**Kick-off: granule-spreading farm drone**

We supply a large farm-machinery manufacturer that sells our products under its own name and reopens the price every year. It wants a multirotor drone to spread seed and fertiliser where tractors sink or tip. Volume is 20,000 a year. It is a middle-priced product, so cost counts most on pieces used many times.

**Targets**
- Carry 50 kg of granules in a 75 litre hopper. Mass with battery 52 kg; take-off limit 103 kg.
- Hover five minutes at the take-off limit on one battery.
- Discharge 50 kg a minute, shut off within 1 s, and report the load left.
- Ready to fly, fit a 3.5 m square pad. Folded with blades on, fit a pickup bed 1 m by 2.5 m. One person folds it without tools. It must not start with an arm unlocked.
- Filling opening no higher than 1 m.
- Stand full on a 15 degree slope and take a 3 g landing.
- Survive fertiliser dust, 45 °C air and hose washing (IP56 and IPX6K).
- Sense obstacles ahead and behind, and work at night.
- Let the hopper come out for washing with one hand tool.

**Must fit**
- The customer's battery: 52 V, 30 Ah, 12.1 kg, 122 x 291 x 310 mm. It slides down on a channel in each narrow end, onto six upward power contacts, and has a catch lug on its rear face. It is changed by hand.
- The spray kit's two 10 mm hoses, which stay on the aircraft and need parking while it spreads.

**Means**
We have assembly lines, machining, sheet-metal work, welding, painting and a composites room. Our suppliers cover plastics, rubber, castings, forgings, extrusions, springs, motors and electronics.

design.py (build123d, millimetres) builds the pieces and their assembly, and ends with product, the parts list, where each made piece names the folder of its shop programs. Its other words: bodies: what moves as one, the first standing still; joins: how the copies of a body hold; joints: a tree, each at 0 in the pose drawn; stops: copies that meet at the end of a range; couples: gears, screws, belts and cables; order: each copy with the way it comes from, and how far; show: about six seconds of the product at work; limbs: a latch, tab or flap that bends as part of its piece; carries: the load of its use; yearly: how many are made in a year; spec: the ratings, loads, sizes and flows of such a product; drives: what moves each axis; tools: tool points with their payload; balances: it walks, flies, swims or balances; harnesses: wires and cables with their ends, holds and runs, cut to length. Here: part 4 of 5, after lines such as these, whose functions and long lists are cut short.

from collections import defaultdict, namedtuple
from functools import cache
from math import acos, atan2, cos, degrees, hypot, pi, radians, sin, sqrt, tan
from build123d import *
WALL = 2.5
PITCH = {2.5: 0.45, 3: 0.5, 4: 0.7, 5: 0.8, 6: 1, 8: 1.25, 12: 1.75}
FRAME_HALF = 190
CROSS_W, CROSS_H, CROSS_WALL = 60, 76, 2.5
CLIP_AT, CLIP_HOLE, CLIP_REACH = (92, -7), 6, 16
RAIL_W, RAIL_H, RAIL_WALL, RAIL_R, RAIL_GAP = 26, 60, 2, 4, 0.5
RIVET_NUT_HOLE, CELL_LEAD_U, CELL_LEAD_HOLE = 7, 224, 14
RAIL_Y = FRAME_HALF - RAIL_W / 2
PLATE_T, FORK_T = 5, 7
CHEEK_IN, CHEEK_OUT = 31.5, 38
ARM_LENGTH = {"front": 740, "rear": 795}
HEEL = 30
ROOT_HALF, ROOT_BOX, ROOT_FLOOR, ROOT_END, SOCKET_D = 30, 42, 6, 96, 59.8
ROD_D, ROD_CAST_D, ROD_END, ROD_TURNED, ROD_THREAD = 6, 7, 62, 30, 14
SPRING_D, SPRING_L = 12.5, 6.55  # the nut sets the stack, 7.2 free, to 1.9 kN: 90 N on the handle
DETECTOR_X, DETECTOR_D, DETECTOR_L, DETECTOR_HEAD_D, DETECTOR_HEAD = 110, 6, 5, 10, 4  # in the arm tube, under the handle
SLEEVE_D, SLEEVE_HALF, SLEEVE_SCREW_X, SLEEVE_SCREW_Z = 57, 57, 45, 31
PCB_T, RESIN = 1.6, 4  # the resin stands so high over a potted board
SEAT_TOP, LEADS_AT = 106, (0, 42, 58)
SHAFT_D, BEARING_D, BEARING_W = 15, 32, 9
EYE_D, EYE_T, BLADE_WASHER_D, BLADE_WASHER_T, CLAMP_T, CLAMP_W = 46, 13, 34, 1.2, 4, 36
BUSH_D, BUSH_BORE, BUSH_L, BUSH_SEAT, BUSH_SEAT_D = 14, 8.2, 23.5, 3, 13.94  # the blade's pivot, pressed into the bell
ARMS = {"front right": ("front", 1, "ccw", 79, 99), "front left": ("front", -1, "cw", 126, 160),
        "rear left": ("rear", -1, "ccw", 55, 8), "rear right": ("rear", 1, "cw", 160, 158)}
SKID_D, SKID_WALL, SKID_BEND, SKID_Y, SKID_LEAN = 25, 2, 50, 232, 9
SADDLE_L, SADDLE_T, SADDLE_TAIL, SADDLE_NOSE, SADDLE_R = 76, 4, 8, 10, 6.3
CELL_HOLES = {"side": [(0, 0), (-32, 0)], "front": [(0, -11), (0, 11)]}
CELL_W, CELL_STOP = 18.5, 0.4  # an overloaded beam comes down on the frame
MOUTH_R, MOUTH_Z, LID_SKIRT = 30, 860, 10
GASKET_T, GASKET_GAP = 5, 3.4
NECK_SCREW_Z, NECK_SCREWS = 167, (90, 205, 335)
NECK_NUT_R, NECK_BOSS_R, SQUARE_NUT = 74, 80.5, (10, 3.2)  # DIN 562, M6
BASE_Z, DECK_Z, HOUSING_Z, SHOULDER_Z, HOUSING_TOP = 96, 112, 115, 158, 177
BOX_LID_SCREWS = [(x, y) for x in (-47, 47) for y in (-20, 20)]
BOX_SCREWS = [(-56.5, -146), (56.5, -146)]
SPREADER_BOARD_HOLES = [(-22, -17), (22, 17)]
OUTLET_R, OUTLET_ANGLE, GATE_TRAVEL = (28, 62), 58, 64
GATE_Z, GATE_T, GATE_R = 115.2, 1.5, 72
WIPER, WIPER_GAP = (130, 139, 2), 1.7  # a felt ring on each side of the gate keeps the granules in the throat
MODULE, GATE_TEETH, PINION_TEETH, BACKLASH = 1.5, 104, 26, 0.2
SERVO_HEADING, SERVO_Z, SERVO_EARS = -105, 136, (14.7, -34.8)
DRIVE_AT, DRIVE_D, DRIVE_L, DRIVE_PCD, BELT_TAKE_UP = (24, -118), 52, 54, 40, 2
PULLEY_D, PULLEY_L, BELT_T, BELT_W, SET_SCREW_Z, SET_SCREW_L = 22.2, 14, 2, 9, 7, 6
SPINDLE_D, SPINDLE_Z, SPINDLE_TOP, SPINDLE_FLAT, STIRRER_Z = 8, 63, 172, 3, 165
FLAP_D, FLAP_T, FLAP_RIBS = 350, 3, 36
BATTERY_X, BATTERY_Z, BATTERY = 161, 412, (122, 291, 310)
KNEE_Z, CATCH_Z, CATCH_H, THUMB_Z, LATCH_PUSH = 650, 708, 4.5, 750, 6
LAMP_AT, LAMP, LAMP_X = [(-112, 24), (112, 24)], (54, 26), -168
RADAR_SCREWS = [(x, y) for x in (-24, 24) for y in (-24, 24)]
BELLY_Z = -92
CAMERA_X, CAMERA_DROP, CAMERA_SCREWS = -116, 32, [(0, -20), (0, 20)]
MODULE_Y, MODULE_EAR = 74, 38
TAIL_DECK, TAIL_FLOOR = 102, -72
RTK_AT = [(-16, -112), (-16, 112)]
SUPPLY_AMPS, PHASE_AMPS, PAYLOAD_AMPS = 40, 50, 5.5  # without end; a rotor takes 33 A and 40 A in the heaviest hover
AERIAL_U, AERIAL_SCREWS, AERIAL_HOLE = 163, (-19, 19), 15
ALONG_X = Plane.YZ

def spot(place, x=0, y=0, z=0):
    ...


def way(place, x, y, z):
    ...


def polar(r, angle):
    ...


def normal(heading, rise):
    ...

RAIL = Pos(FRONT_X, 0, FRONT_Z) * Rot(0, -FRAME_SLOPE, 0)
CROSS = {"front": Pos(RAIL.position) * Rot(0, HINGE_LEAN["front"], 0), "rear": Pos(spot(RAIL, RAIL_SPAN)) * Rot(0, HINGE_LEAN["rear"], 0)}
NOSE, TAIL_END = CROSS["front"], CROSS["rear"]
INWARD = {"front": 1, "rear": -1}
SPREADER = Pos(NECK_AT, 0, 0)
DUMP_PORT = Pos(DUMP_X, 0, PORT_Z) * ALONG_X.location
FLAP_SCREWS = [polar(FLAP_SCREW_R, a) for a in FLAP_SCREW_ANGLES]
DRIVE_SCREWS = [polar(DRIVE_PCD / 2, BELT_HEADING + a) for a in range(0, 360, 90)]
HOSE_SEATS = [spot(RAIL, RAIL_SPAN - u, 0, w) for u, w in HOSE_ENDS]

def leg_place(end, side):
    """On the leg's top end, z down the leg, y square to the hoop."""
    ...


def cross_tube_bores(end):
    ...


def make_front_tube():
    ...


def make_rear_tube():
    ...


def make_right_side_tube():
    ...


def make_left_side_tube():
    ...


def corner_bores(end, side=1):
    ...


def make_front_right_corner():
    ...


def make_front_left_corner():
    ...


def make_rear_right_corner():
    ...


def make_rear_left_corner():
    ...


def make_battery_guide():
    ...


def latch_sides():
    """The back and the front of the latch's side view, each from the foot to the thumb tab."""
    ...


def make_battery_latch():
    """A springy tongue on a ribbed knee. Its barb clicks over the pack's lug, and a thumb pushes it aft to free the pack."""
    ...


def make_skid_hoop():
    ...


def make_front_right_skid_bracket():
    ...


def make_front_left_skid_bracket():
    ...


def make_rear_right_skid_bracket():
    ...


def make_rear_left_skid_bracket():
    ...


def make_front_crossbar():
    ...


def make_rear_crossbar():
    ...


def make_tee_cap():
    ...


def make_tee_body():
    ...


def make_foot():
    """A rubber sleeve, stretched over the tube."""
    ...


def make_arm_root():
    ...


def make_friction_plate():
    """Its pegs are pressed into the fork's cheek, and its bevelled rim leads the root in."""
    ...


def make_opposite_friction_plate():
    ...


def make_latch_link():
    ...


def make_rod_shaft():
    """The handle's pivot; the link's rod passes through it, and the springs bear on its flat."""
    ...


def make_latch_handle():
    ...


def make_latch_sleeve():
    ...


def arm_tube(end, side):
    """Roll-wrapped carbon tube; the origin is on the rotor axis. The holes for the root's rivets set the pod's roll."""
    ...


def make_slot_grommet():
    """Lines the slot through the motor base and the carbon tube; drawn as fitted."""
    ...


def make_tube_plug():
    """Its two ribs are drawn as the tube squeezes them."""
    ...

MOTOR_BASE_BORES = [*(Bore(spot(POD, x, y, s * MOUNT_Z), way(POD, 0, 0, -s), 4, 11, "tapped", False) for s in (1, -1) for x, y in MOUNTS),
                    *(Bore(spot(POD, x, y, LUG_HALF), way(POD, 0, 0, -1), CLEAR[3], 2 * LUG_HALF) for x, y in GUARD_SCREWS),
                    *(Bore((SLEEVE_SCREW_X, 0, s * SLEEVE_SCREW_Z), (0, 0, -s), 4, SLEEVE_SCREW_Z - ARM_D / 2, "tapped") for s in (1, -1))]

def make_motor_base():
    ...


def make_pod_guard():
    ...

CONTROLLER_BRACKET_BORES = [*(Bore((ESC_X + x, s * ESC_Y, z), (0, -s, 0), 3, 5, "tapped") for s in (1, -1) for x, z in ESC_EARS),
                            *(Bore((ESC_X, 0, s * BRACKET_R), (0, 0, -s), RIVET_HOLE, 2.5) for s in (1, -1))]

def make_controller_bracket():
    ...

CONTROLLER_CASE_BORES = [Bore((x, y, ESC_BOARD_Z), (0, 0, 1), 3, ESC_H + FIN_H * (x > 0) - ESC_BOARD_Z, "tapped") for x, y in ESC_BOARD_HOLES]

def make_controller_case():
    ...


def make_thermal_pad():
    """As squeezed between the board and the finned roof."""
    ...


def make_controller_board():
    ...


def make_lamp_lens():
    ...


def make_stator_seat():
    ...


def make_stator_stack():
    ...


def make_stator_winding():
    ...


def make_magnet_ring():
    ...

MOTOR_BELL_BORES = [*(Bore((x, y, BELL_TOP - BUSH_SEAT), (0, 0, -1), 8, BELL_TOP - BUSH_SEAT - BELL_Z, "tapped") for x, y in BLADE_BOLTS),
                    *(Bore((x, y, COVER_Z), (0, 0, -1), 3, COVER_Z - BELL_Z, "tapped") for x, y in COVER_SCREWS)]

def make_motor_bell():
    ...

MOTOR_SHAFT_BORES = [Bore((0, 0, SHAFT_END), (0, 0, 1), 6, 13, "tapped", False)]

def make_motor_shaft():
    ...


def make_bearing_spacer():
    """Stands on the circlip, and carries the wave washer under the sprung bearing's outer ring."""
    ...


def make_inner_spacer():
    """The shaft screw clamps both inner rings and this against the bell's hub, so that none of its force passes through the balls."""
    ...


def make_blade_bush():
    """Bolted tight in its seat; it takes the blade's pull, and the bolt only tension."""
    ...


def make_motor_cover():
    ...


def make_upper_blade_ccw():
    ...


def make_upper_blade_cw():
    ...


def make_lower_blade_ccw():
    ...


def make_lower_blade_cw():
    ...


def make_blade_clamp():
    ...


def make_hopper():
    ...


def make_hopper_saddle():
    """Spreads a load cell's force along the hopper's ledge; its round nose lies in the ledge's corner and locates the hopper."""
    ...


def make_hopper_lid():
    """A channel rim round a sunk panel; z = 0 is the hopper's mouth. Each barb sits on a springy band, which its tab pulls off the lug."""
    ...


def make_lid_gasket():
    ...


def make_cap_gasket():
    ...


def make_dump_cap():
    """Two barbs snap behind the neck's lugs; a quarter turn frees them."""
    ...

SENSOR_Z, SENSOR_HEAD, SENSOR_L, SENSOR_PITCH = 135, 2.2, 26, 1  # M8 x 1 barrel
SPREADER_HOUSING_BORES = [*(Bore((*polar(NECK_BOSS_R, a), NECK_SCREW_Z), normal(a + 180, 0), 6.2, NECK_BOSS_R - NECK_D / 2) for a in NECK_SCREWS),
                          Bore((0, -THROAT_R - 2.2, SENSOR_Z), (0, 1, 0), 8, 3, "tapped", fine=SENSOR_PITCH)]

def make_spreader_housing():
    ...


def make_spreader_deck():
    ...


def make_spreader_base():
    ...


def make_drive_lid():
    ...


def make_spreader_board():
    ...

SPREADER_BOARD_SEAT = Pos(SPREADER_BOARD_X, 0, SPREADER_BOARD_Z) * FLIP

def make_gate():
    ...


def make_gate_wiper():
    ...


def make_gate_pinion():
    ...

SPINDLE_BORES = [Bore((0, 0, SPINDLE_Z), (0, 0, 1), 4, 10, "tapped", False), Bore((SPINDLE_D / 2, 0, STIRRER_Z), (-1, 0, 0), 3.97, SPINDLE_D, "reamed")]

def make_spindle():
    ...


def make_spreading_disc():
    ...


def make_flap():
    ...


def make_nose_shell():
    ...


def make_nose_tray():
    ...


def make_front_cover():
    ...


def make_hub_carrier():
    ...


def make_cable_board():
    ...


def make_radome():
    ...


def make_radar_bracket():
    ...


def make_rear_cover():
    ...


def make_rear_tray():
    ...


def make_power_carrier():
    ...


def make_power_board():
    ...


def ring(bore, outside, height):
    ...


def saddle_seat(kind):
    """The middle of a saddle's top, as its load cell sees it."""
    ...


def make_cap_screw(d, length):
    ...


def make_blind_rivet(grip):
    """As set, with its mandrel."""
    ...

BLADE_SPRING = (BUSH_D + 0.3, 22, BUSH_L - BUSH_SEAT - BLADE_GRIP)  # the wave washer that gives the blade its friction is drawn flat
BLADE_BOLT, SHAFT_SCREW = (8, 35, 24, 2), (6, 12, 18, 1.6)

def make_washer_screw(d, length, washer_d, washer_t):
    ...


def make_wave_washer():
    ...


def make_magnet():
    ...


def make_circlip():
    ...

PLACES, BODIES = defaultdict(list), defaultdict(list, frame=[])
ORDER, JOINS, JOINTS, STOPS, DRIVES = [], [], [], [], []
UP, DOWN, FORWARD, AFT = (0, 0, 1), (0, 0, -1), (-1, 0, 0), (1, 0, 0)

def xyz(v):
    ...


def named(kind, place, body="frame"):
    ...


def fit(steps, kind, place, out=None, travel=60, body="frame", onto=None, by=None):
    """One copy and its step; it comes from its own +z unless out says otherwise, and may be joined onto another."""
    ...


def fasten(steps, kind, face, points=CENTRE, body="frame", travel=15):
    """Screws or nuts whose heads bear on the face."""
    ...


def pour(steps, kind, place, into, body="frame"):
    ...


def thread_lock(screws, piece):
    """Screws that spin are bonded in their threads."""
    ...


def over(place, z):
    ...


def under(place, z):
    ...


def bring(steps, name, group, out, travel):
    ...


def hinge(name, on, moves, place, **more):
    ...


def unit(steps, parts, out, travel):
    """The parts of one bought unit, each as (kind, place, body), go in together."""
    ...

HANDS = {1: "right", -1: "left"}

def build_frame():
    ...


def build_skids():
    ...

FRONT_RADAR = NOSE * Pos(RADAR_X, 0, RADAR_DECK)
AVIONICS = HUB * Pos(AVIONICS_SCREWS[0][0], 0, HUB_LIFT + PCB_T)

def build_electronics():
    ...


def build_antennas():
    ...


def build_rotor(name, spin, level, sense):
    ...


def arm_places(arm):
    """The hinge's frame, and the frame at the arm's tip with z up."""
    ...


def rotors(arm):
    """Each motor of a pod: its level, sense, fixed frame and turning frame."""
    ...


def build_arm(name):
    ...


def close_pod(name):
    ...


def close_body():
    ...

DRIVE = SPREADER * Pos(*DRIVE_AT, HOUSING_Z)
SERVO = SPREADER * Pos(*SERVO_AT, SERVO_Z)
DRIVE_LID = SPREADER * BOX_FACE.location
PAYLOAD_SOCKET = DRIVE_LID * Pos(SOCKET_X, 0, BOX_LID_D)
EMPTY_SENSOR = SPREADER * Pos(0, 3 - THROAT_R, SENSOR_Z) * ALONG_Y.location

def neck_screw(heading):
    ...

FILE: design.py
def build_spreader():
    steps, deck_steps, lid_steps = [], [], []
    housing = fit(steps, "Spreader housing", SPREADER)
    fit(steps, "Gate wiper", under(SPREADER, GATE_Z + GATE_T + WIPER_GAP), None, 20, onto=housing, by="glue")
    for a in NECK_SCREWS:
        fit(steps, "Square nut", over(neck_screw(a), NECK_NUT_R), UP, 30)
    fit(steps, "Empty sensor", EMPTY_SENSOR, (0, 1, 0), 30)
    fit(steps, "Sensor nut", under(EMPTY_SENSOR, -SENSOR_HEAD - 3), None, 25)
    output = SERVO * Rot(0, 0, SERVO_HEADING + 180 + 180 / PINION_TEETH)
    servo = unit(steps, [("Servo", SERVO), ("Servo output", output, "gate pinion")], DOWN, 60)
    fasten(steps, "Tapping screw 2.9x9.5", under(SERVO, -2.5), [(0, -y) for y in SERVO_EARS])
    fit(steps, "Gate pinion", over(output, GATE_Z + 0.1 - SERVO_Z), DOWN, 20, "gate pinion")
    deck = fit(deck_steps, "Spreader deck", SPREADER)
    fit(deck_steps, "Spindle seal", over(SPREADER, DECK_Z + 7), DOWN, 20, onto=deck, by="press")
    bearing = lambda group, z, out: unit(group, [("Spindle bearing outer", over(SPREADER, z)), ("Spindle bearing inner", over(SPREADER, z), "disc")], out, 20)
    upper = bearing(deck_steps, DECK_Z, DOWN)
    fit(deck_steps, "Gate wiper", over(SPREADER, GATE_Z - WIPER_GAP), None, 20, onto=deck, by="glue")
    fit(deck_steps, "Gate", over(SPREADER, GATE_Z) * Rot(0, 0, SERVO_HEADING), UP, 30, "gate")
    spindle = fit(deck_steps, "Spindle", SPREADER, UP, 70, "disc", upper[1], "press")
    fit(deck_steps, "Stirrer pin", over(SPREADER, STIRRER_Z) * Rot(0, 90, 0), None, 50, "disc", spindle, "press")
    motor = unit(deck_steps, [("Gear motor", DRIVE), ("Gear motor shaft", DRIVE, "drive pulley")], UP, 30)
    fasten(deck_steps, "Screw M4x10", under(DRIVE, DECK_Z - HOUSING_Z), [(x, -y) for x, y in DRIVE_SCREWS])
    for place, body in ((over(SPREADER, DECK_Z - PULLEY_L), "disc"), (SPREADER * Pos(*DRIVE_AT, DECK_Z - PULLEY_L + 0.8), "drive pulley")):
        fit(deck_steps, "Pulley", place, DOWN, 55, body)
        fasten(deck_steps, "Set screw", place * Pos(SPINDLE_FLAT + SET_SCREW_L, 0, SET_SCREW_Z) * ALONG_X.location, body=body)
    # the endless belt is slipped over the flanges while the motor is loose
    deck_steps.append({"put": [named("Belt", over(SPREADER, DECK_Z - (PULLEY_L + BELT_W) / 2 + 0.4))], "in_place": "wound"})
    bring(steps, "spreader deck", deck_steps, DOWN, 70)
    base_steps = []
    base = fit(base_steps, "Spreader base", SPREADER)
    lower = bearing(base_steps, BASE_Z - 5, UP)
    JOINS.extend([[upper[0], deck, "press"], [lower[0], base, "press"], [lower[1], spindle, "press"]])
    bring(steps, "spreader base", base_steps, DOWN, 50)
    fasten(steps, "Tapping screw 4.2x32", under(SPREADER, BASE_Z), [(x, -y) for x, y in BOX_SCREWS])
    fit(steps, "Flap", SPREADER, DOWN, 40)
    fasten(steps, "Flap washer", under(SPREADER, BASE_Z - FLAP_T), [(x, -y) for x, y in FLAP_SCREWS])
    fasten(steps, "Tapping screw 4.2x32", under(SPREADER, BASE_Z - FLAP_T - 1), [(x, -y) for x, y in FLAP_SCREWS])
    fit(steps, "Spreading disc", SPREADER, DOWN, 30, "disc")
    thread_lock(fasten(steps, "Screw M4x10", under(SPREADER, SPINDLE_Z - 3.3), body="disc"), spindle)
    lid = fit(lid_steps, "Drive lid", DRIVE_LID)
    fit(lid_steps, "Panel socket", PAYLOAD_SOCKET, None, 20)
    fasten(lid_steps, "Panel nut", under(PAYLOAD_SOCKET, -WALL))
    board = DRIVE_LID * SPREADER_BOARD_SEAT
    fit(lid_steps, "Spreader board", board, None, 20)
    fasten(lid_steps, "Tapping screw 2.9x8", over(board, PCB_T), SPREADER_BOARD_HOLES)
    pour(lid_steps, "Spreader potting", DRIVE_LID, lid)
    bring(steps, "drive lid", lid_steps, (0, -1, 0), 30)
    fasten(steps, "Tapping screw 2.9x9.5", over(DRIVE_LID, 3), BOX_LID_SCREWS)
    hinge("disc drive", "frame", "drive pulley", DRIVE)
    hinge("disc spin", "frame", "disc", over(SPREADER, DECK_Z))
    hinge("gate servo", "frame", "gate pinion", SERVO, range=[-GATE_TRAVEL * GATE_TEETH / PINION_TEETH, 0])
    hinge("gate", "frame", "gate", over(SPREADER, GATE_Z), range=[0, GATE_TRAVEL])
    DRIVES.extend([{"joint": "disc drive", "by": motor, "rated": 1.6, "peak": 2.4, "speed": 7800}, {"joint": "gate servo", "by": servo, "rated": 0.75, "peak": 1.5, "speed": 460}])
    return steps


def build_payload():
    hopper = named("Hopper", Pos())
    ORDER.append({"put": [hopper], "path": [[0, 0, 280], [-20, 0, 20], [0, 0, 340]]})
    JOINS.extend([hopper, f"Hopper saddle-{k}", "rests"] for k in (1, 2, 3))
    steps = []
    fit(steps, "Dump cap", over(DUMP_PORT, GASKET_GAP), onto=hopper, by="snap")
    fit(steps, "Cap gasket", under(DUMP_PORT, GASKET_GAP), None, 30)
    bring(ORDER, "dump cap", steps, AFT, 30)
    bring(ORDER, "spreader", build_spreader(), DOWN, 40)
    for a in NECK_SCREWS:
        fasten(ORDER, "Clamp knob" if a == 90 else "Screw M6x14", over(neck_screw(a), NECK_BOSS_R))
    fit(ORDER, "Payload plug", over(PAYLOAD_SOCKET, 3), None, 15, onto="Panel socket-1", by="press")  # its push-pull sleeve latches
    steps = []
    lid = fit(steps, "Hopper lid", Pos(0, 0, MOUTH_Z), onto=hopper, by="snap")
    fit(steps, "Lid gasket", Pos(0, 0, MOUTH_Z + GASKET_GAP - GASKET_T), DOWN, 30, onto=lid, by="glue")
    bring(ORDER, "lid", steps, UP, 30)
    fit(ORDER, "Battery", Pos(BATTERY_X, 0, BATTERY_Z), UP, 470, "battery")
    JOINTS.append({"name": "battery", "type": "slide", "on": "frame", "moves": "battery", "at": [BATTERY_X, 0, BATTERY_Z], "axis": UP, "range": [0, 470], "comes_out": True,
                   "after": {"battery latch": LATCH_PUSH}, "holds_by": "hand"})  # it is lowered by its handle; on its seat the latch holds it
    STOPS.append({"joint": "battery", "at": 0, "between": ["Battery-1", "Battery guide-1"]})


def build_aircraft():
    build_frame()
    build_skids()
    build_antennas()
    build_electronics()
    for name in ARMS:
        build_arm(name)
        close_pod(name)
    close_body()
    build_payload()
    for name in ARMS:
        for level, sense, _, spin in rotors(name):
            build_rotor(f"{name} {level} rotor", spin, level, sense)


build_aircraft()


# ---------------------------------------------------------------- wiring
# VBAT  52 V, 320 A: battery (own switch and fuse), power board, one 80 A lead an arm, eight controllers at 40 A, three 50 A phase leads a motor.
#       The heaviest hover takes 260 A. Full throttle takes 440 A for seconds (55 A a controller), and the controllers cut a phase's peak at 95 A.
#       The battery's channel lets it in one way round only.
# VAUX  52 V, 7 A in all: both trunks, each fused at 7 A on the power board; cable board
# VPAY  52 V, 5.5 A, fused at 7 A on the cable board: payload cable, spreader board, disc motor; 7.4 V for the gate servo and 5 V for the empty sensor
# +12VA 12 V, 2.7 A, cable board: avionics module with both cameras and the radio module, payload module with three load cells, both headlights
# +12VB 12 V, 2.5 A, cable board: both radars
# +5V   5 V, 0.1 A, cable board: four arm detectors
# The plugs are drawn without their rubber seals
# Each arm has an RS-485 pair of its own, without a ground core: throttle goes out on it, and speed, current and temperature come back.
# The battery reports charge, cells and temperature on a CAN pair in the left trunk, and the avionics module also measures VAUX.
# The avionics module stops the motors on the remote control's command; there is no stop button.

HARNESSES = []
COAX_D = 1.8
RADAR_AMPS = 1.25
MICRO_FIT = {"amps": 7}  # with two of four contacts loaded, on AWG20
PLUG_AMPS = 55
RADIO_PORTS, PAYLOAD_PORTS = (NOSE * Pos(-13, side * MODULE_Y, CROSS_H / 2 + 10) for side in (1, -1))
ARM_SOCKETS = {"rear right": ("J2", "J7", "J8"), "rear left": ("J5", "J10", "J11"), "front right": ("J3", "J2", "J3"), "front left": ("J4", "J6", "J7")}
BOARD_AT = {"front": "Cable board-1", "rear": "Power board-1"}


def site(place, at, direction, key="along", **more):
    return {"at": xyz(spot(place, *at)), key: xyz(way(place, *direction).normalized()), **more}


def plug(on, by, place, at=(0, 0, 0), out=UP, row=None, **more):
    return site(place, at, out, "out", on=on, by=by, keyed="label", **({"row": xyz(way(place, *row))} if row else {}), **more)


def header(board, ref, **more):
    return {"board": board, "ref": ref, "keyed": "label", **more}


def led(place, *points):
    return [xyz(spot(place, *p)) for p in points]


def cores(nets, amps=0.1):
    return [[net, str(k), str(k), colour, amps if k < 3 else 0.02] for k, (net, colour) in enumerate(zip(nets.split(), "red black white green yellow blue orange brown".split()), 1)]


def wires(start, end, nets, size, amps):
    return [[net, f"{start}.{a}", f"{end}.{b}", f"{size} {colour}", load] for net, a, b, colour, load in cores(nets, amps)]


def signal_cable(start, end, lines):
    return {"kind": f"{len(lines)}x0.08 FEP cable in twisted pairs", "d": {2: 1.8, 6: 3}.get(len(lines), 2.6), "from": start, "to": end, "cores": lines}


def simple_lead(name, start, end, length, points, nets, size=None, amps=0.1, **more):
    """A sheathed signal cable, or single wires of the given size."""
    lines = {"wires": wires("a", "b", nets, size, amps)} if size else {"cables": [signal_cable("a", "b", cores(nets, amps))]}
    HARNESSES.append({"name": name, "ends": {"a": start, "b": end}, "runs": [["a", length, *points, "b"]], **lines, **more})


def wire_arm(k, name):
    end, s = ARMS[name][:2]
    o, cross, (root, tip), (power, signals, detector) = -INWARD[end], CROSS[end], arm_places(name), ARM_SOCKETS[name]
    front, last = end == "front", f"@{name} latch"
    ends = {"power": site(NOSE, (-95, s * 65, 12), (0, -s, 0), "out", by="AS150", mates=f"{HANDS[s].title()} loom.arm", body="frame") if front
            else header("Power board-1", power), "signals": header(BOARD_AT[end], signals)}
    holds = {"frame": site(cross, (o * 27, s * 42, -8), (-o, s * 0.5, 0 if front else 0.3)), "pod": site(tip, (-18, 0, -16), AFT, tie=f"Motor base-{k + 1}"),
             "clip": site(PLACES["Cable clip"][k], (0, 0, CLIP_REACH), (0, 1, 0), by=f"Cable clip-{k + 1}")}
    runs = [["power", 92 if front else 45, *led(cross, (-72, s * 19, 2) if front else (48, s * 37, -11)), "frame"],
            ["signals", 85 if front else 110, *led(cross, (-56, s * 45, -28) if front else (58, s * 60, 20)), "frame"],
            ["frame", 68, "clip"],
            {"via": ["clip", ARM_LENGTH[end] + (152 if front else 145), *led(cross, (0, s * 160, -2), (0, s * 188, 0)), *led(root, (10, -6, 0), (200, 14, 0), (330, -14, 0), (460, 14, 0)), "pod"], "cover": "braid"}]
    lines, cables = [], []
    for j, (level, t) in enumerate((("upper", 1), ("lower", -1))):
        n, motor = 2 * k + j + 1, rotors(name)[j][2]
        ends[level], ends[f"{level} throttle"] = header(f"Controller board-{n}", "J1", amps=PLUG_AMPS), header(f"Controller board-{n}", "J3")
        runs += [["pod", 136, *led(tip, (2, t * 10, -8), (8, t * 28, -t * 5), (-25, t * 42, -t * 12)), level],
                 ["pod", 148, *led(tip, (6, t * 8, -6), (15, t * 28, t * 3), (-20, t * 46, 0)), f"{level} throttle"]]
        lines += [["GND", "power.1", f"{level}.1", "AWG10 silicone black", SUPPLY_AMPS], ["VBAT", "power.2", f"{level}.2", "AWG10 silicone red", SUPPLY_AMPS]]
        pair = [[f"{line}_{end[0]}{HANDS[s][0]}>{line}".upper(), str(2 * j + p), str(p), colour, 0.03] for p, line, colour in ((1, "A", "white"), (2, "B", "blue"))]
        cables.append(signal_cable("signals", f"{level} throttle", pair))
        HARNESSES.append({"name": f"{name.capitalize()} {level} motor leads", "after": f"@{name} {level} rotor motor",
                          "ends": {"motor": plug(f"Stator winding-{n}", "lead", motor, LEADS_AT, DOWN, AFT, pitch=5), "controller": header(f"Controller board-{n}", "J2", amps=PLUG_AMPS)},
                          "runs": [["motor", 98, *led(motor, (-12, 45, 28)), "controller"]],
                          "wires": [[phase, f"motor.{p}", f"controller.{p}", "AWG10 silicone black", PHASE_AMPS] for p, phase in enumerate("UVW", 1)]})
    HARNESSES.append({"name": f"{name.capitalize()} arm", "after": last, "ends": ends, "holds": holds, "runs": runs, "wires": lines, "cables": cables})
    # the detector's lead lies in a loop in the arm tube, which pays out as the arm folds
    up = s * INWARD[end]
    loop = led(root, (DETECTOR_X + 15, 5, 12 * up), (DETECTOR_X + 42, -2, 0), (DETECTOR_X + 15, -6, -15 * up), (20, -4, -14 * up)) + led(cross, (0, s * 188, -10), (o * 4, s * 140, -16))
    simple_lead(f"{name.capitalize()} detector lead", plug(f"Arm detector-{k + 1}", "lead", PLACES["Arm detector"][k], (0, 0, -DETECTOR_L), DOWN), header(BOARD_AT[end], detector, fitted_in_place=True), 335,
                [*loop, "tie", 135, *led(cross, (o * 27, s * 64, -10), (-58, s * 54, -28) if front else (62, s * 62, 14))], f"+5V GND OPEN_{end[0].upper()}{HANDS[s][0].upper()}", after=last,
                holds={"tie": site(PLACES["Cable clip"][k], (0, 0, CLIP_REACH + 9.5), (0, 1, 0), tie=f"Cable clip-{k + 1}")})


def wire_side(s, hand):
    """The loom in a side tube: the front arm's power, a signal trunk, two antennas, a load cell, and the rear radar or the payload."""
    n, mark, right = 1 + (s < 0), "R" + hand[0].upper(), s > 0
    rail, leg = RAIL * Pos(0, s * RAIL_Y, 0), leg_place("rear", s)
    nose, tail = (lambda *points, place=place: led(place, *((x, s * y, z) for x, y, z in points)) for place in (NOSE, TAIL_END))
    on_leg = lambda down: site(leg, (0, s * (SKID_D / 2 + 3), down), UP, tie=f"Skid hoop-{n}")
    across = lambda x, z: nose((x + 10, 85, z - 20), (x, 20, z), (x, -45, z))
    ends = {"power": header("Power board-1", ARM_SOCKETS[f"front {hand}"][0]),
            "arm": site(NOSE, (-95, s * 65, 12), (0, s, 0), "out", by="AS150", mates=f"Front {hand} arm.power", body="frame"),
            "rear trunk": header("Power board-1", "J6" if right else "J9"), "front trunk": header("Cable board-1", "J1" if right else "J5"),
            "satellite": plug(f"Positioning antenna-{3 - n}", "SMA", TAIL_END, (*RTK_AT[right], TAIL_DECK - 16), DOWN),
            "aerial": plug(f"Radio antenna-{n}", "lead", PLACES["Radio antenna"][n - 1], (0, 0, 14), DOWN),
            "receiver": plug("Radio module-1", "SMA", RADIO_PORTS, (0, 22 * right, 0), FORWARD),
            "radio": plug("Radio module-1", "SMA", RADIO_PORTS, (0, 22 * right - 11, 0), FORWARD),
            "cell": plug(f"Side load cell-{n}", "JST GH 4", PLACES["Side load cell"][n - 1], (CELL_HOLES["side"][1][0] - CELL_W / 2, 0, 4), FORWARD, (0, 1, 0)),
            "scale": plug("Payload module-1", "JST GH 4", PAYLOAD_PORTS, (0, 12 * right - 18, 0), FORWARD, (0, 1, 0)),
            "bus": header("Cable board-1", "J10") if right else header("Cable board-1", "J12", **MICRO_FIT),
            "load": plug("Radar base-1", "JST PH 4", PLACES["Radar base"][0], out=DOWN) if right
            else plug("Panel socket-1", "M12 power 4", PAYLOAD_SOCKET, (26, 0, 22), AFT, drawn="Payload plug-1", fitted_in_place=True)}
    holds = {"tail": site(TAIL_END, (50, s * 100, 0), (-0.8, s, 0)), "nose": site(NOSE, (-42, s * 114, 4), FORWARD),
             "cell branch": site(rail, (CELL_LEAD_U - 35, 0, 0), FORWARD), "aerial branch": site(rail, (AERIAL_U - 45, 0, -8), FORWARD),
             "upper tie": on_leg(125), "lower tie": on_leg(240)}
    runs = [["power", 135, *tail((66, 22, 5), (70, 62, -6)), "tail"],
            ["rear trunk", 80, *tail((60, 74, 18)), "tail"],
            ["satellite", 175, *tail((5, 100, 56), (40, 78, 50), (72, 78, 22)), "tail"],
            ["upper tie", 215, *tail((52, 92, -100), (52, 85, -70), (62, 82, -25)), "tail"],
            ["upper tie", 120, "lower tie"],
            ["lower tie", 240 if right else 400, *([[358, 150, 256], [376, 125, 180]] if right else [[335, -172, 275], [262, -188, 200], [200, -196, 156]]), "load"],
            {"via": ["tail", 502, *tail((30, 116, 6), (5, 148, 10), (-28, 175, -3)), *led(rail, *((u, 0, 0) for u in (550, 485, 405))), "cell branch"], "cover": "braid"},
            ["cell", 85, *led(rail, (CELL_LEAD_U, 0, RAIL_H / 2 - 1)), "cell branch"],
            {"via": ["cell branch", 76, *led(rail, (AERIAL_U, 0, -12)), "aerial branch"], "cover": "braid"},
            ["aerial", 105, *led(rail, (AERIAL_U + 14, -4 * s, 8), (AERIAL_U + 4, -4 * s, 23), (AERIAL_U - 22, 0, 12)), "aerial branch"],
            {"via": ["aerial branch", 195, *nose((30, 176, 4), (-4, 148, 12), (-30, 118, 6)), "nose"], "cover": "braid"},
            ["nose", 72, *nose((-76, 115, 10)), "arm"],
            ["nose", 110, *nose((-80, 85, -14)), "front trunk"],
            ["nose", 100, *nose((-70, 102, -18)), "bus"],
            ["nose", 85 if right else 260, *(nose((-62, 100, 28)) if right else across(-78, 58)), "receiver"],
            ["nose", 95 if right else 240, *(nose((-66, 92, 28)) if right else across(-70, 54)), "radio"],
            ["nose", 240 if right else 90, *(across(-62, 40) if right else nose((-58, 98, 30))), "scale"]]
    lines = [["GND", "power.1", "arm.1", "16 mm2 silicone black", 2 * SUPPLY_AMPS], ["VBAT", "power.2", "arm.2", "16 mm2 silicone red", 2 * SUPPLY_AMPS],
             *wires("rear trunk", "front trunk", f"VAUX{mark[1]}>VBAT GND", "AWG18 PTFE", 3.5)]
    cables = [signal_cable("rear trunk", "front trunk", cores(f"VAUX GND +5V OPEN_{mark} A_{mark} B_{mark}" + " PACKH PACKL" * (not right))[2:]), signal_cable("cell", "scale", cores("E+ E- S+ S-", 0.02)),
              *({"kind": "coax", "d": COAX_D, "from": a, "to": b} for a, b in (("satellite", "receiver"), ("aerial", "radio"))),
              {"kind": f"4x{0.14 if right else 0.75} cable", "from": "bus", "to": "load", "cores": cores("+12VB GND CANH CANL", RADAR_AMPS) if right else cores("VPAY GND CANH CANL", PAYLOAD_AMPS)}]
    HARNESSES.append({"name": f"{hand.title()} loom", "after": "@power board", "ends": ends, "holds": holds, "runs": runs, "wires": lines, "cables": cables})
    # the spray kit's hose, parked on two blind couplings while the spreader is fitted
    (a, b), y = HOSE_SEATS, s * (FRAME_HALF + PLATE_T + 15)
    HARNESSES.append({"name": f"{hand.title()} parked hose", "runs": [["a", 118, "b"]], "cables": [{"kind": "white hose", "d": 10, "from": "a", "to": "b", "finish": "#b9b4a6 plastic"}],
                      "ends": {"a": plug(f"Hose coupling-{2 * n - 1}", "fitting", Pos(a.X, y, a.Z), (-5, 0, -5), (-1, 0, -1)),
                               "b": plug(f"Hose coupling-{2 * n}", "fitting", Pos(b.X, y, b.Z), (7, 0, 0), AFT)}})


def wire_nose():
    module = lambda x, y: plug("Avionics module-1", "JST GH 4", AVIONICS, (x, y, 17.2), row=(0, 1, 0))
    port = lambda kind, ports, y: plug(f"{kind} module-1", "JST GH 4", ports, (0, y, 0), FORWARD, (0, 1, 0))
    open_nose = {"after": "Payload module-1"}
    simple_lead("Front cell lead", plug("Front load cell-1", "lead", NOSE, (-CELL_W / 2, 0, CROSS_H / 2 + 4), FORWARD), port("Payload", PAYLOAD_PORTS, 6), 105,
                led(NOSE, (-40, -32, 52)), "E+ E- S+ S-", amps=0.02, **open_nose)
    simple_lead("Weighing lead", port("Payload", PAYLOAD_PORTS, 18), header("Cable board-1", "J11"), 170, led(NOSE, (-48, -30, 28), (-52, 0, -20)), "+12VA GND CANH CANL", amps=0.25, **open_nose)
    simple_lead("Radio lead", port("Radio", RADIO_PORTS, -22), module(7, 0), 160, led(NOSE, (-48, 30, 32), (-84, 4, 0)), "+12VA GND D+ D-", amps=0.5, **open_nose)
    simple_lead("Camera lead", plug("Camera yoke-1", "lead", NOSE, (CAMERA_X - 15, 0, BELLY_Z)), module(-7, -8), 90, led(NOSE, (-122, -4, -36)), "+12VA GND D+ D-", amps=0.25, **open_nose)
    simple_lead("Front radar lead", plug("Radar base-2", "JST PH 4", FRONT_RADAR, out=DOWN), header("Cable board-1", "J9"), 225, led(NOSE, (-115, -20, 60), (-128, 30, 0)),
                "+12VB GND CANH CANL", amps=RADAR_AMPS, **open_nose)
    simple_lead("Stereo lead", plug("Stereo camera-1", "JST GH 4", PLACES["Stereo camera"][0], (0, 0, 3)), module(-7, 8), 170, led(NOSE, (-150, 20, 40), (-112, 10, 0)),
                "+5V GND D+ D-", amps=0.4, **open_nose)
    for k, ((y, z), ref) in enumerate(zip(LAMP_AT, ("J8", "J4"))):
        simple_lead(f"Headlight lead {k + 1}", plug(f"Headlight-{k + 1}", "JST GH 2", PLACES["Headlight"][k], out=DOWN), header("Cable board-1", ref), 165,
                    led(NOSE, (-118, y, z + 12), (-106, 0.9 * y, -15)), "+12VA LIGHTS", amps=0.4, **open_nose)


def wire_spreader():
    board, open_box = "Spreader board-1", {"after": "@spreader deck"}
    simple_lead("Socket lead", plug("Panel socket-1", "lead", PAYLOAD_SOCKET, (0, 0, -10), DOWN), header(board, "J1", **MICRO_FIT), 50, led(DRIVE_LID, (20, 8, -13)),
                "VBAT GND CANH CANL", "AWG20 PTFE", PAYLOAD_AMPS, after="Spreader board-1")
    simple_lead("Disc motor lead", plug("Gear motor-1", "lead", DRIVE, (*polar(DRIVE_D / 2 - 1, 215), 40), normal(215, 0)), header(board, "J2", **MICRO_FIT), 60, led(SPREADER, (-16, -140, 148), (-14, -139, 132)),
                "VBAT GND SPEED TACHO", "AWG20 PTFE", 5.2, **open_box)
    simple_lead("Servo lead", plug("Servo-1", "lead", SERVO, (0, sum(SERVO_EARS) / 2 - 20.2, -7), (0, -1, 0), AFT), header(board, "J3"), 80, led(SPREADER, (-33, -143, 135), (-32, -142, 160)),
                "+7V4 GND GATE", "AWG26 PTFE", 1, **open_box)
    simple_lead("Sensor lead", plug("Empty sensor-1", "lead", EMPTY_SENSOR, (0, 0, -SENSOR_L), DOWN), header(board, "J4"), 108, led(SPREADER, (-7, -112, 128), (-8, -135, 140), (0, -146, 163)),
                "+5V GND EMPTY", **open_box)


def wire_aircraft():
    for side, hand in HANDS.items():
        wire_side(side, hand)
    for k, name in enumerate(ARMS):
        wire_arm(k, name)
    wire_nose()
    wire_spreader()


wire_aircraft()


# ---------------------------------------------------------------- parts list

def thread(d, start, end, male=False, pitch=None):
    return {"male": male, "d": d, "pitch": pitch or PITCH[d], "from": xyz(start), "to": xyz(end)}


def tapped(bores):
    return [thread(b.d, b.at, Vector(b.at) + Vector(b.along) * b.depth, pitch=b.fine) for b in bores if b.kind == "tapped"]


def sockets(d, points, depth):
    return [thread(d, (x, y, 0), (x, y, depth)) for x, y in points]


def cell_thread(kind):
    return [thread(5, *(spot(saddle_seat(kind), z=z) for z in (-SADDLE_T, -SADDLE_T - 8.5)))]


def washer_thread(d, length, _, washer_t):
    return [thread(d, (0, 0, -washer_t), (0, 0, -length), True)]


def made(name, material, finish, threads=(), folder=None):
    return {name: {"folder": folder or name.lower().replace(" ", "_"), "material": material, "finish": finish, **({"threads": threads} if threads else {})}}


def bought(name, what, material, finish, grams, threads=(), **more):
    return {name: {"bought": what, "material": material, "finish": finish, "grams": grams, **({"threads": threads} if threads else {}), **more}}


FRAME_PAINT, BLACK, SHELL, DUSTY = "#2b2e33 paint", "#1f2226 plastic", "#8d97a8 plastic", "#55524e plastic"
CAST, PROFILE, NYLON, STAINLESS = "aluminium A380", "aluminium 6061-T6", "PA6-GF30", "stainless steel 304"
MOTOR_KIT = "frameless outrunner motor 10033, 36 slots 42 poles, 48 rpm/V, 52 V 4000 W"
RADAR = "rotating phased-array radar module 12 V 15 W with scan motor"
GIMBAL_CAMERA = "pilot camera on a tilt servo gimbal 12 V 3 W"
GEAR_MOTOR = "sealed brushless outrunner gear motor 52 mm, planetary 5:1, with driver, 52 V 270 W, 1300 rpm, 1.6 N m"
GATE_SERVO = "sealed servo 65 g, 270 deg, 1.5 N m, 7.4 V"

PIECES = {
    **made("Front tube", PROFILE, FRAME_PAINT, tapped(cross_tube_bores("front"))),
    **made("Rear tube", PROFILE, FRAME_PAINT, tapped(cross_tube_bores("rear"))),
    **made("Right side tube", PROFILE, FRAME_PAINT),
    **made("Left side tube", PROFILE, FRAME_PAINT),
    **{k: v for name, (end, side, *_) in ARMS.items() for k, v in {
        **made(f"{name.capitalize()} corner", CAST, FRAME_PAINT, tapped(corner_bores(end, side))),
        **made(f"{name.capitalize()} skid bracket", CAST, FRAME_PAINT)}.items()},
    **made("Battery guide", NYLON, "#7d7a74 plastic"),
    **made("Battery latch", NYLON, BLACK),
    **made("Skid hoop", PROFILE, FRAME_PAINT),
    **made("Front crossbar", PROFILE, FRAME_PAINT),
    **made("Rear crossbar", PROFILE, FRAME_PAINT),
    **made("Tee cap", NYLON, BLACK),
    **made("Tee body", NYLON, BLACK),
    **made("Foot", "rubber EPDM", "black rubber"),
    **made("Arm root", CAST, FRAME_PAINT),
    **made("Friction plate", "acetal (POM)", "#55585c plastic"),
    **made("Opposite friction plate", "acetal (POM)", "#55585c plastic"),
    **made("Latch link", STAINLESS, "stainless steel", [thread(ROD_D, (ROD_END, 0, 0), (ROD_END - ROD_THREAD, 0, 0), True)]),
    **made("Rod shaft", "stainless steel 303", "stainless steel"),
    **made("Latch handle", CAST, FRAME_PAINT),
    **made("Latch sleeve", "rubber EPDM", "black rubber"),

    **made("Motor base", CAST, FRAME_PAINT, tapped(MOTOR_BASE_BORES)),
    **made("Pod guard", "PP", "#2a2f36 plastic"),
    **made("Controller bracket", "aluminium 6063-T6", FRAME_PAINT, tapped(CONTROLLER_BRACKET_BORES)),
    **made("Controller case", CAST, FRAME_PAINT, tapped(CONTROLLER_CASE_BORES)),
    **made("Controller board", "FR4", "#14171a plastic"),
    **made("Red lens", "PC", "#ff2a2a plastic", folder="lamp_lens"),
    **made("Green lens", "PC", "#4dffb0 plastic", folder="lamp_lens"),
    **made("Stator seat", CAST, FRAME_PAINT),
    **made("Motor bell", CAST, FRAME_PAINT, tapped(MOTOR_BELL_BORES)),
    **made("Motor shaft", "stainless steel 303", "stainless steel", tapped(MOTOR_SHAFT_BORES)),
    **made("Bearing spacer", PROFILE, "aluminium"),
    **made("Inner spacer", PROFILE, "aluminium"),
    **made("Blade bush", "stainless steel 303", "stainless steel"),
    **made("Motor cover", NYLON, BLACK),
    **{k: v for level in ("Upper", "Lower") for sense in ("cw", "ccw") for k, v in made(f"{level} blade {sense}", NYLON, "#f2f4f6 plastic").items()},
    **made("Blade clamp", PROFILE, FRAME_PAINT),
    **made("Hopper", "HDPE", "#12a81e plastic"),
    **made("Hopper saddle", PROFILE, FRAME_PAINT),
    **made("Hopper lid", "ASA", "#7c838d plastic"),
    **made("Lid gasket", "foam", "black foam"),
    **made("Dump cap", "PP", BLACK),
    **made("Cap gasket", "foam", "black foam"),
    **made("Spreader housing", NYLON, DUSTY, tapped(SPREADER_HOUSING_BORES)),
    **made("Spreader deck", NYLON, DUSTY),
    **made("Spreader base", NYLON, DUSTY),
    **made("Drive lid", NYLON, DUSTY),
    **made("Spreader board", "FR4", "#14171a plastic"),
    **made("Gate", "stainless spring steel 301", "stainless steel"),
    **made("Gate wiper", "felt", "grey felt"),
    **made("Gate pinion", "stainless steel 420", "stainless steel"),
    **made("Spindle", "stainless steel 303", "stainless steel", tapped(SPINDLE_BORES)),
    **made("Spreading disc", NYLON, BLACK),
    **made("Flap", "rubber EPDM", DUSTY),
    **made("Nose shell", "PC-ABS", SHELL),
    **made("Nose tray", "PC-ABS", SHELL),
    **made("Front cover", "PC-ABS", SHELL),
    **made("Hub carrier", NYLON, BLACK),
    **made("Cable board", "FR4", "#14171a plastic"),
    **made("Front radome", "ASA", SHELL, folder="radome"),
    **made("Rear radome", "ASA", BLACK, folder="radome"),
    **made("Radar bracket", NYLON, BLACK),
    **made("Rear cover", "PC-ABS V0", "#8b8d96 plastic"),
    **made("Rear tray", "PC-ABS V0", DUSTY),
    **made("Power carrier", "PA6-GF30 V0", BLACK),
    **made("Power board", "FR4", "#14171a plastic"),
    **{k: v for name, (end, *_) in ARMS.items() for length in [ARM_LENGTH[end] + SLEEVE_HALF - HEEL - ROOT_BOX] for k, v in
       bought(f"{name.capitalize()} arm tube", f"carbon fibre tube 50 x 46 x {length}, slotted and drilled, {name}", "carbon fibre", "#2c3138 plastic", round(0.462 * length)).items()},
    **bought("Root rivet", "blind rivet ISO 15983 4.8 x 12, dome, stainless, grip 6 to 8", STAINLESS, "stainless steel", 2.6, set=True),
    **bought("Bracket rivet", "blind rivet ISO 15983 4.8 x 8, dome, stainless, grip 2 to 4", STAINLESS, "stainless steel", 2.1, set=True),
    **bought("Slot grommet", "oval rubber grommet 56 x 24", "rubber EPDM", "black rubber", 2.3),
    **bought("Window trim", "rubber edge trim, 290 mm", "rubber EPDM", "black rubber", 2.4),
    # only the plain shanks of these two bear in the fork, the root and the link
    **bought("Pivot bolt", "close-tolerance socket bolt M8 x 90, plain shank 8 f7 x 75, stainless A4-80", "stainless steel 316", "stainless steel", 41,
             [thread(8, (0, 0, 1 - 2 * CHEEK_OUT), (0, 0, -90), True)]),
    **bought("Link bolt", "close-tolerance socket bolt M5 x 85, plain shank 5 f7 x 75, stainless A4-80", "stainless steel 316", "stainless steel", 14.5,
             [thread(5, (0, 0, 1 - 2 * CHEEK_OUT), (0, 0, -85), True)]),
    "Magnet": {"bought": "MAGNET 6x3"},
    **bought("Tube plug", "tube end plug for tube dia. 50 x 2", "LDPE", BLACK, 6),
    **bought("Stator stack", MOTOR_KIT, "electrical steel", "#4f5a55 paint", 620),
    **bought("Stator winding", MOTOR_KIT, "copper", "copper", 300),
    **bought("Magnet ring", MOTOR_KIT, "steel and NdFeB", FRAME_PAINT, 400),
    # all ball bearings are stainless and sealed on both sides
    "Motor bearing outer": {"bought": "BEARING 6002"},
    "Motor bearing inner": {"bought": "BEARING 6002"},
    "Spindle bearing outer": {"bought": "BEARING 608"},
    "Spindle bearing inner": {"bought": "BEARING 608"},
    **bought("Circlip", "internal circlip DIN 472 32 x 1.2", "spring steel", "blackened steel", 2.3, flexible=True),
    **bought("Wave washer", "wave washer for a 32 mm bearing bore, 31.6 x 26.4 x 0.4, 50 N at 1.6", "spring steel", "blackened steel", 0.75, flexible=True),
    **bought("Shaft screw", "socket head screw M6 x 12 with captive large washer, ISO 10644, stainless", STAINLESS, "stainless steel", 7.9, washer_thread(*SHAFT_SCREW)),
    **bought("Flap washer", "large washer ISO 7093 M4, stainless", STAINLESS, "stainless steel", 0.8),
    **bought("Blade washer", "glass-filled PTFE washer 14.2 x 34 x 1.2", "PTFE", "#3a3a3a plastic", 2),
    **bought("Blade spring", "wave washer 14.3 x 22 x 0.4, 1.6 free, stainless", "stainless spring steel", "stainless steel", 0.7),
    **bought("Latch springs", "disc spring stack DIN 2093 A 12.5 x 6.2 x 0.7, three packs of three", "stainless spring steel", "stainless steel", 4.6),
    **bought("Thermal pad", "self-adhesive thermal gap pad 40 x 32 x 1, 3 W/m K", "acrylic rubber", "#8a8f99 plastic", 3.7),
    **{k: v for name, ml in (("Controller", 39), ("Hub", 114), ("Power", 60), ("Spreader", 37)) for k, v in
       bought(f"{name} potting", f"clear two-part polyurethane potting resin, 50 Shore A, {ml} ml", "polyurethane rubber", "clear", ml).items()},
    **bought("Blade bolt", "socket head screw M8 x 35 with captive large washer, ISO 10644, stainless A4-80", "stainless steel 316", "stainless steel", 25, washer_thread(*BLADE_BOLT)),
    **bought("Battery", "lithium battery pack 14S 52 V 30 Ah with protection, fuse, switch, thermistor and CAN gauge", "lithium cells in a plastic case", "#6f7480 plastic", 12100),
    **bought("Battery connector", "floating six-blade battery connector with eight data pins, 60 V, 350 A, 500 A for 30 s", "PA6-GF30 and copper", BLACK, 330),
    **bought("Side load cell", "sealed beam load cell 100 kg with overload stop", "aluminium", "aluminium", 46, cell_thread("side")),
    **bought("Front load cell", "sealed beam load cell 100 kg with overload stop and cross foot", "aluminium", "aluminium", 42, cell_thread("front")),
    **bought("Radar base", RADAR, "aluminium", "#4b525c paint", 260, sockets(4, RADAR_SCREWS, 9)),
    **bought("Radar array", RADAR, "FR4 and aluminium", "#1d6b3a plastic", 130),
    **bought("Camera yoke", GIMBAL_CAMERA, "PC-ABS", BLACK, 60, sockets(3, CAMERA_SCREWS, 7)),
    **bought("Camera", GIMBAL_CAMERA, "PC-ABS", BLACK, 40),
    **bought("Stereo camera", "stereo vision camera module 5 V 2 W", "aluminium", BLACK, 45),
    **bought("Headlight", "twin LED headlight 12 V 5 W", "aluminium", "chrome", 35, sockets(3, [(-17, 0), (17, 0)], 6.5)),
    **bought("Avionics module", "flight controller module with IMU and barometer 12 V 8 W", "aluminium", FRAME_PAINT, 70),
    **bought("Radio module", "radio and RTK receiver module 12 V 6 W", "aluminium", "#55585c paint", 65),
    **bought("Payload module", "payload and weighing controller module 12 V 3 W", "aluminium", "#55585c paint", 55),
    **bought("Positioning antenna", "RTK satellite antenna, M12 stud", "ASA", "#8b8d96 plastic", 45, [thread(12, (0, 0, 0), (0, 0, -16), True, 1)]),
    **bought("Radio antenna", "radio antenna 2.4 and 5.8 GHz with foot and coax pigtail", "ASA", BLACK, 45),
    **bought("Arm detector", "potted magnetic Hall switch, flanged 6 mm barrel, either pole, 15 mT, 5 V", "PBT", BLACK, 1),
    **bought("Empty sensor", "capacitive level sensor M8 x 1, 5 V", "PBT", BLACK, 6, [thread(8, (0, 0, -SENSOR_HEAD), (0, 0, -SENSOR_L), True, SENSOR_PITCH)]),
    **bought("Hose coupling", "blind elbow coupling M5 for a parked 10 mm hose", "acetal", "#b9b4a6 plastic", 6, [thread(5, (0, 0, 0), (0, 0, -4.5), True)]),
    **bought("Gear motor", GEAR_MOTOR, "steel", "steel", 470, sockets(4, DRIVE_SCREWS, 9)),
    **bought("Gear motor shaft", GEAR_MOTOR, "steel C45", "steel", 10),
    **bought("Pulley", "timing pulley 3MGT, 24 teeth, for a 9 mm belt, bore 8, tapped M4", "aluminium", "aluminium", 11, [thread(4, (PULLEY_D / 2, 0, SET_SCREW_Z), (SPINDLE_D / 2, 0, SET_SCREW_Z))]),
    **bought("Belt", "timing belt 312-3MGT-9", "rubber", "black rubber", 8),
    **bought("Servo", GATE_SERVO, NYLON, BLACK, 64),
    **bought("Servo output", GATE_SERVO, "brass", "brass", 2),
    **bought("Spindle seal", "rotary shaft seal 8 x 22 x 7, type A, nbr", "rubber NBR", "black rubber", 5.1),
    **bought("Stirrer pin", "centre-grooved pin ISO 8742 4 x 60, stainless", STAINLESS, "stainless steel", 6),
    **bought("Clamp knob", "star knob 32 with M6 x 15 stud", "PA6", BLACK, 18, [thread(6, (0, 0, 0), (0, 0, -15), True)]),
    **bought("Square nut", "square nut DIN 562 M6, stainless", STAINLESS, "stainless steel", 1.8, [thread(6, (0, 0, 0), (0, 0, SQUARE_NUT[1]))]),
    **bought("Crush sleeve", "knurled press-in spacer sleeve 5.3 x 8 x 24", "aluminium", "aluminium", 1.8),
    **bought("Tail pin", "slotted spring pin ISO 8752 6 x 10, stainless", "stainless spring steel", "stainless steel", 1.3),
    **bought("Panel socket", "M12 panel connector, T-coded, 4 poles, 63 V 12 A", "brass", "nickel", 12, [thread(12, (0, 0, 0), (0, 0, -10), True, 1)]),
    **bought("Payload plug", "M12 push-pull angled plug, T-coded, 4 poles, 63 V 12 A", "TPU", BLACK, 14),
    **bought("Panel nut", "panel nut M12 x 1", "brass", "nickel", 2, [thread(12, (0, 0, 0), (0, 0, 3), pitch=1)]),
    **bought("Sensor nut", "thin nut ISO 8675 M8 x 1, stainless", STAINLESS, "stainless steel", 3.1, [thread(8, (0, 0, 0), (0, 0, 4), pitch=SENSOR_PITCH)]),
    **bought("Cable clip", "hinged push-mount harness clip 12 mm", "PA6", BLACK, 1.5),
    **bought("Grommet", "rubber grommet 10 x 16 x 2.5", "rubber EPDM", "black rubber", 1.5),
    **bought("Small grommet", "rubber grommet 10 x 14 x 2", "rubber EPDM", "black rubber", 0.8),
    **bought("Rivet nut", "rivet nut M5, as set", STAINLESS, "stainless steel", 1.8, [thread(5, (0, 0, 1), (0, 0, -8))]),
    # every screw in a tapped hole carries a thread-locking patch (DIN 267-27)
    "Countersunk screw": {"bought": "ISO10642 M3x8", "finish": "stainless steel"},
    "Saddle screw": {"bought": "ISO10642 M5x12", "finish": "stainless steel"},
    "Set screw": {"bought": "ISO4026 M4x6", "finish": "stainless steel"},
    "Insert": {"bought": "INSERT M4x4"},
    **{kind: {"bought": f"{standard} {kind.split()[-1]}", "finish": "stainless steel"} for kind in PLACES
       for start, standard in (("Screw", "ISO4762"), ("Tapping", "TAPPING"), ("Nut", "ISO10511")) if kind.startswith(start)},
}


def rotor_turns(turns):
    """Every rotor in its own sense; a lower motor's axis points down."""
    return {f"{name} {level} rotor spin": turns * (360 if ARMS[name][2] == "ccw" else -360) for name in ARMS for level in ("upper", "lower")}


GATE_SHUT = -GATE_TRAVEL * GATE_TEETH / PINION_TEETH
TONGUE_ROOT = latch_sides()[0][3]

if __name__ == "__main__":
    assembly = Compound(children=[
        *[place * piece for piece in [make_front_tube()] for place in PLACES["Front tube"]],  # Front tube
        *[place * piece for piece in [make_rear_tube()] for place in PLACES["Rear tube"]],  # Rear tube
        *[place * piece for piece in [make_right_side_tube()] for place in PLACES["Right side tube"]],  # Right side tube
        *[place * piece for piece in [make_left_side_tube()] for place in PLACES["Left side tube"]],  # Left side tube
        *[place * piece for piece in [make_front_right_corner()] for place in PLACES["Front right corner"]],  # Front right corner
        *[place * piece for piece in [make_front_right_skid_bracket()] for place in PLACES["Front right skid bracket"]],  # Front right skid bracket
        *[place * piece for piece in [make_front_left_corner()] for place in PLACES["Front left corner"]],  # Front left corner
        *[place * piece for piece in [make_front_left_skid_bracket()] for place in PLACES["Front left skid bracket"]],  # Front left skid bracket
        *[place * piece for piece in [make_rear_left_corner()] for place in PLACES["Rear left corner"]],  # Rear left corner
        *[place * piece for piece in [make_rear_left_skid_bracket()] for place in PLACES["Rear left skid bracket"]],  # Rear left skid bracket
        *[place * piece for piece in [make_rear_right_corner()] for place in PLACES["Rear right corner"]],  # Rear right corner
        *[place * piece for piece in [make_rear_right_skid_bracket()] for place in PLACES["Rear right skid bracket"]],  # Rear right skid bracket
        *[place * piece for piece in [make_battery_guide()] for place in PLACES["Battery guide"]],  # Battery guide
        *[place * piece for piece in [make_battery_latch()] for place in PLACES["Battery latch"]],  # Battery latch
        *[place * piece for piece in [make_skid_hoop()] for place in PLACES["Skid hoop"]],  # Skid hoop
        *[place * piece for piece in [make_front_crossbar()] for place in PLACES["Front crossbar"]],  # Front crossbar
        *[place * piece for piece in [make_rear_crossbar()] for place in PLACES["Rear crossbar"]],  # Rear crossbar
        *[place * piece for piece in [make_tee_cap()] for place in PLACES["Tee cap"]],  # Tee cap
        *[place * piece for piece in [make_tee_body()] for place in PLACES["Tee body"]],  # Tee body
        *[place * piece for piece in [make_foot()] for place in PLACES["Foot"]],  # Foot
        *[place * piece for piece in [make_arm_root()] for place in PLACES["Arm root"]],  # Arm root
        *[place * piece for piece in [make_friction_plate()] for place in PLACES["Friction plate"]],  # Friction plate
        *[place * piece for piece in [make_opposite_friction_plate()] for place in PLACES["Opposite friction plate"]],  # Opposite friction plate
        *[place * piece for piece in [make_latch_link()] for place in PLACES["Latch link"]],  # Latch link
        *[place * piece for piece in [make_rod_shaft()] for place in PLACES["Rod shaft"]],  # Rod shaft
        *[place * piece for piece in [make_latch_handle()] for place in PLACES["Latch handle"]],  # Latch handle
        *[place * piece for piece in [make_latch_sleeve()] for place in PLACES["Latch sleeve"]],  # Latch sleeve
        *[place * piece for piece in [make_motor_base()] for place in PLACES["Motor base"]],  # Motor base
        *[place * piece for piece in [make_pod_guard()] for place in PLACES["Pod guard"]],  # Pod guard
        *[place * piece for piece in [make_controller_bracket()] for place in PLACES["Controller bracket"]],  # Controller bracket
        *[place * piece for piece in [make_controller_case()] for place in PLACES["Controller case"]],  # Controller case
        *[place * piece for piece in [make_controller_board()] for place in PLACES["Controller board"]],  # Controller board
        *[place * piece for piece in [make_lamp_lens()] for place in PLACES["Red lens"]],  # Red lens
        *[place * piece for piece in [make_lamp_lens()] for place in PLACES["Green lens"]],  # Green lens
        *[place * piece for piece in [make_stator_seat()] for place in PLACES["Stator seat"]],  # Stator seat
        *[place * piece for piece in [make_motor_bell()] for place in PLACES["Motor bell"]],  # Motor bell
        *[place * piece for piece in [make_motor_shaft()] for place in PLACES["Motor shaft"]],  # Motor shaft
        *[place * piece for piece in [make_bearing_spacer()] for place in PLACES["Bearing spacer"]],  # Bearing spacer
        *[place * piece for piece in [make_inner_spacer()] for place in PLACES["Inner spacer"]],  # Inner spacer
        *[place * piece for piece in [make_blade_bush()] for place in PLACES["Blade bush"]],  # Blade bush
        *[place * piece for piece in [make_motor_cover()] for place in PLACES["Motor cover"]],  # Motor cover
        *[place * piece for piece in [make_upper_blade_cw()] for place in PLACES["Upper blade cw"]],  # Upper blade cw
        *[place * piece for piece in [make_upper_blade_ccw()] for place in PLACES["Upper blade ccw"]],  # Upper blade ccw
        *[place * piece for piece in [make_lower_blade_cw()] for place in PLACES["Lower blade cw"]],  # Lower blade cw
        *[place * piece for piece in [make_lower_blade_ccw()] for place in PLACES["Lower blade ccw"]],  # Lower blade ccw
        *[place * piece for piece in [make_blade_clamp()] for place in PLACES["Blade clamp"]],  # Blade clamp
        *[place * piece for piece in [make_hopper()] for place in PLACES["Hopper"]],  # Hopper
        *[place * piece for piece in [make_hopper_saddle()] for place in PLACES["Hopper saddle"]],  # Hopper saddle
        *[place * piece for piece in [make_hopper_lid()] for place in PLACES["Hopper lid"]],  # Hopper lid
        *[place * piece for piece in [make_lid_gasket()] for place in PLACES["Lid gasket"]],  # Lid gasket
        *[place * piece for piece in [make_dump_cap()] for place in PLACES["Dump cap"]],  # Dump cap
        *[place * piece for piece in [make_cap_gasket()] for place in PLACES["Cap gasket"]],  # Cap gasket
        *[place * piece for piece in [make_spreader_housing()] for place in PLACES["Spreader housing"]],  # Spreader housing
        *[place * piece for piece in [make_spreader_deck()] for place in PLACES["Spreader deck"]],  # Spreader deck
        *[place * piece for piece in [make_spreader_base()] for place in PLACES["Spreader base"]],  # Spreader base
        *[place * piece for piece in [make_drive_lid()] for place in PLACES["Drive lid"]],  # Drive lid
        *[place * piece for piece in [make_spreader_board()] for place in PLACES["Spreader board"]],  # Spreader board
        *[place * piece for piece in [make_gate()] for place in PLACES["Gate"]],  # Gate
        *[place * piece for piece in [make_gate_wiper()] for place in PLACES["Gate wiper"]],  # Gate wiper
        *[place * piece for piece in [make_gate_pinion()] for place in PLACES["Gate pinion"]],  # Gate pinion
        *[place * piece for piece in [make_spindle()] for place in PLACES["Spindle"]],  # Spindle
        *[place * piece for piece in [make_spreading_disc()] for place in PLACES["Spreading disc"]],  # Spreading disc
        *[place * piece for piece in [make_flap()] for place in PLACES["Flap"]],  # Flap
        *[place * piece for piece in [make_nose_shell()] for place in PLACES["Nose shell"]],  # Nose shell
        *[place * piece for piece in [make_nose_tray()] for place in PLACES["Nose tray"]],  # Nose tray
        *[place * piece for piece in [make_front_cover()] for place in PLACES["Front cover"]],  # Front cover
        *[place * piece for piece in [make_hub_carrier()] for place in PLACES["Hub carrier"]],  # Hub carrier
        *[place * piece for piece in [make_cable_board()] for place in PLACES["Cable board"]],  # Cable board
        *[place * piece for piece in [make_radome()] for place in PLACES["Front radome"]],  # Front radome
        *[place * piece for piece in [make_radome()] for place in PLACES["Rear radome"]],  # Rear radome
        *[place * piece for piece in [make_radar_bracket()] for place in PLACES["Radar bracket"]],  # Radar bracket
        *[place * piece for piece in [make_rear_cover()] for place in PLACES["Rear cover"]],  # Rear cover
        *[place * piece for piece in [make_rear_tray()] for place in PLACES["Rear tray"]],  # Rear tray
        *[place * piece for piece in [make_power_carrier()] for place in PLACES["Power carrier"]],  # Power carrier
        *[place * piece for piece in [make_power_board()] for place in PLACES["Power board"]],  # Power board
        *[place * piece for piece in [arm_tube("front", 1)] for place in PLACES["Front right arm tube"]],  # Front right arm tube
        *[place * piece for piece in [arm_tube("front", -1)] for place in PLACES["Front left arm tube"]],  # Front left arm tube
        *[place * piece for piece in [arm_tube("rear", -1)] for place in PLACES["Rear left arm tube"]],  # Rear left arm tube
        *[place * piece for piece in [arm_tube("rear", 1)] for place in PLACES["Rear right arm tube"]],  # Rear right arm tube
        *[place * piece for piece in [make_blind_rivet(6.7)] for place in PLACES["Root rivet"]],  # Root rivet
        *[place * piece for piece in [make_blind_rivet(4.1)] for place in PLACES["Bracket rivet"]],  # Bracket rivet
        *[place * piece for piece in [make_slot_grommet()] for place in PLACES["Slot grommet"]],  # Slot grommet
        *[place * piece for piece in [make_cap_screw(8, 90)] for place in PLACES["Pivot bolt"]],  # Pivot bolt
        *[place * piece for piece in [make_cap_screw(5, 85)] for place in PLACES["Link bolt"]],  # Link bolt
        *[place * piece for piece in [make_magnet()] for place in PLACES["Magnet"]],  # Magnet
        *[place * piece for piece in [make_tube_plug()] for place in PLACES["Tube plug"]],  # Tube plug
        *[place * piece for piece in [make_stator_stack()] for place in PLACES["Stator stack"]],  # Stator stack
        *[place * piece for piece in [make_stator_winding()] for place in PLACES["Stator winding"]],  # Stator winding
        *[place * piece for piece in [make_magnet_ring()] for place in PLACES["Magnet ring"]],  # Magnet ring
        *[place * piece for piece in [ring(21, BEARING_D, BEARING_W)] for place in PLACES["Motor bearing outer"]],  # Motor bearing outer
        *[place * piece for piece in [ring(SHAFT_D, 20.4, BEARING_W)] for place in PLACES["Motor bearing inner"]],  # Motor bearing inner
        *[place * piece for piece in [ring(13, 22, 7)] for place in PLACES["Spindle bearing outer"]],  # Spindle bearing outer
        *[place * piece for piece in [ring(SPINDLE_D, 12.5, 7)] for place in PLACES["Spindle bearing inner"]],  # Spindle bearing inner
        *[place * piece for piece in [make_circlip()] for place in PLACES["Circlip"]],  # Circlip
        *[place * piece for piece in [make_wave_washer()] for place in PLACES["Wave washer"]],  # Wave washer
        *[place * piece for piece in [make_washer_screw(*SHAFT_SCREW)] for place in PLACES["Shaft screw"]],  # Shaft screw
        *[place * piece for piece in [ring(4.3, 12, 1)] for place in PLACES["Flap washer"]],  # Flap washer
        *[place * piece for piece in [ring(BUSH_D + 0.2, BLADE_WASHER_D, BLADE_WASHER_T)] for place in PLACES["Blade washer"]],  # Blade washer
        *[place * piece for piece in [ring(*BLADE_SPRING)] for place in PLACES["Blade spring"]],  # Blade spring
        *[place * piece for piece in [ring(ROD_D + 0.2, SPRING_D, SPRING_L)] for place in PLACES["Latch springs"]],  # Latch springs
        *[place * piece for piece in [make_thermal_pad()] for place in PLACES["Thermal pad"]],  # Thermal pad
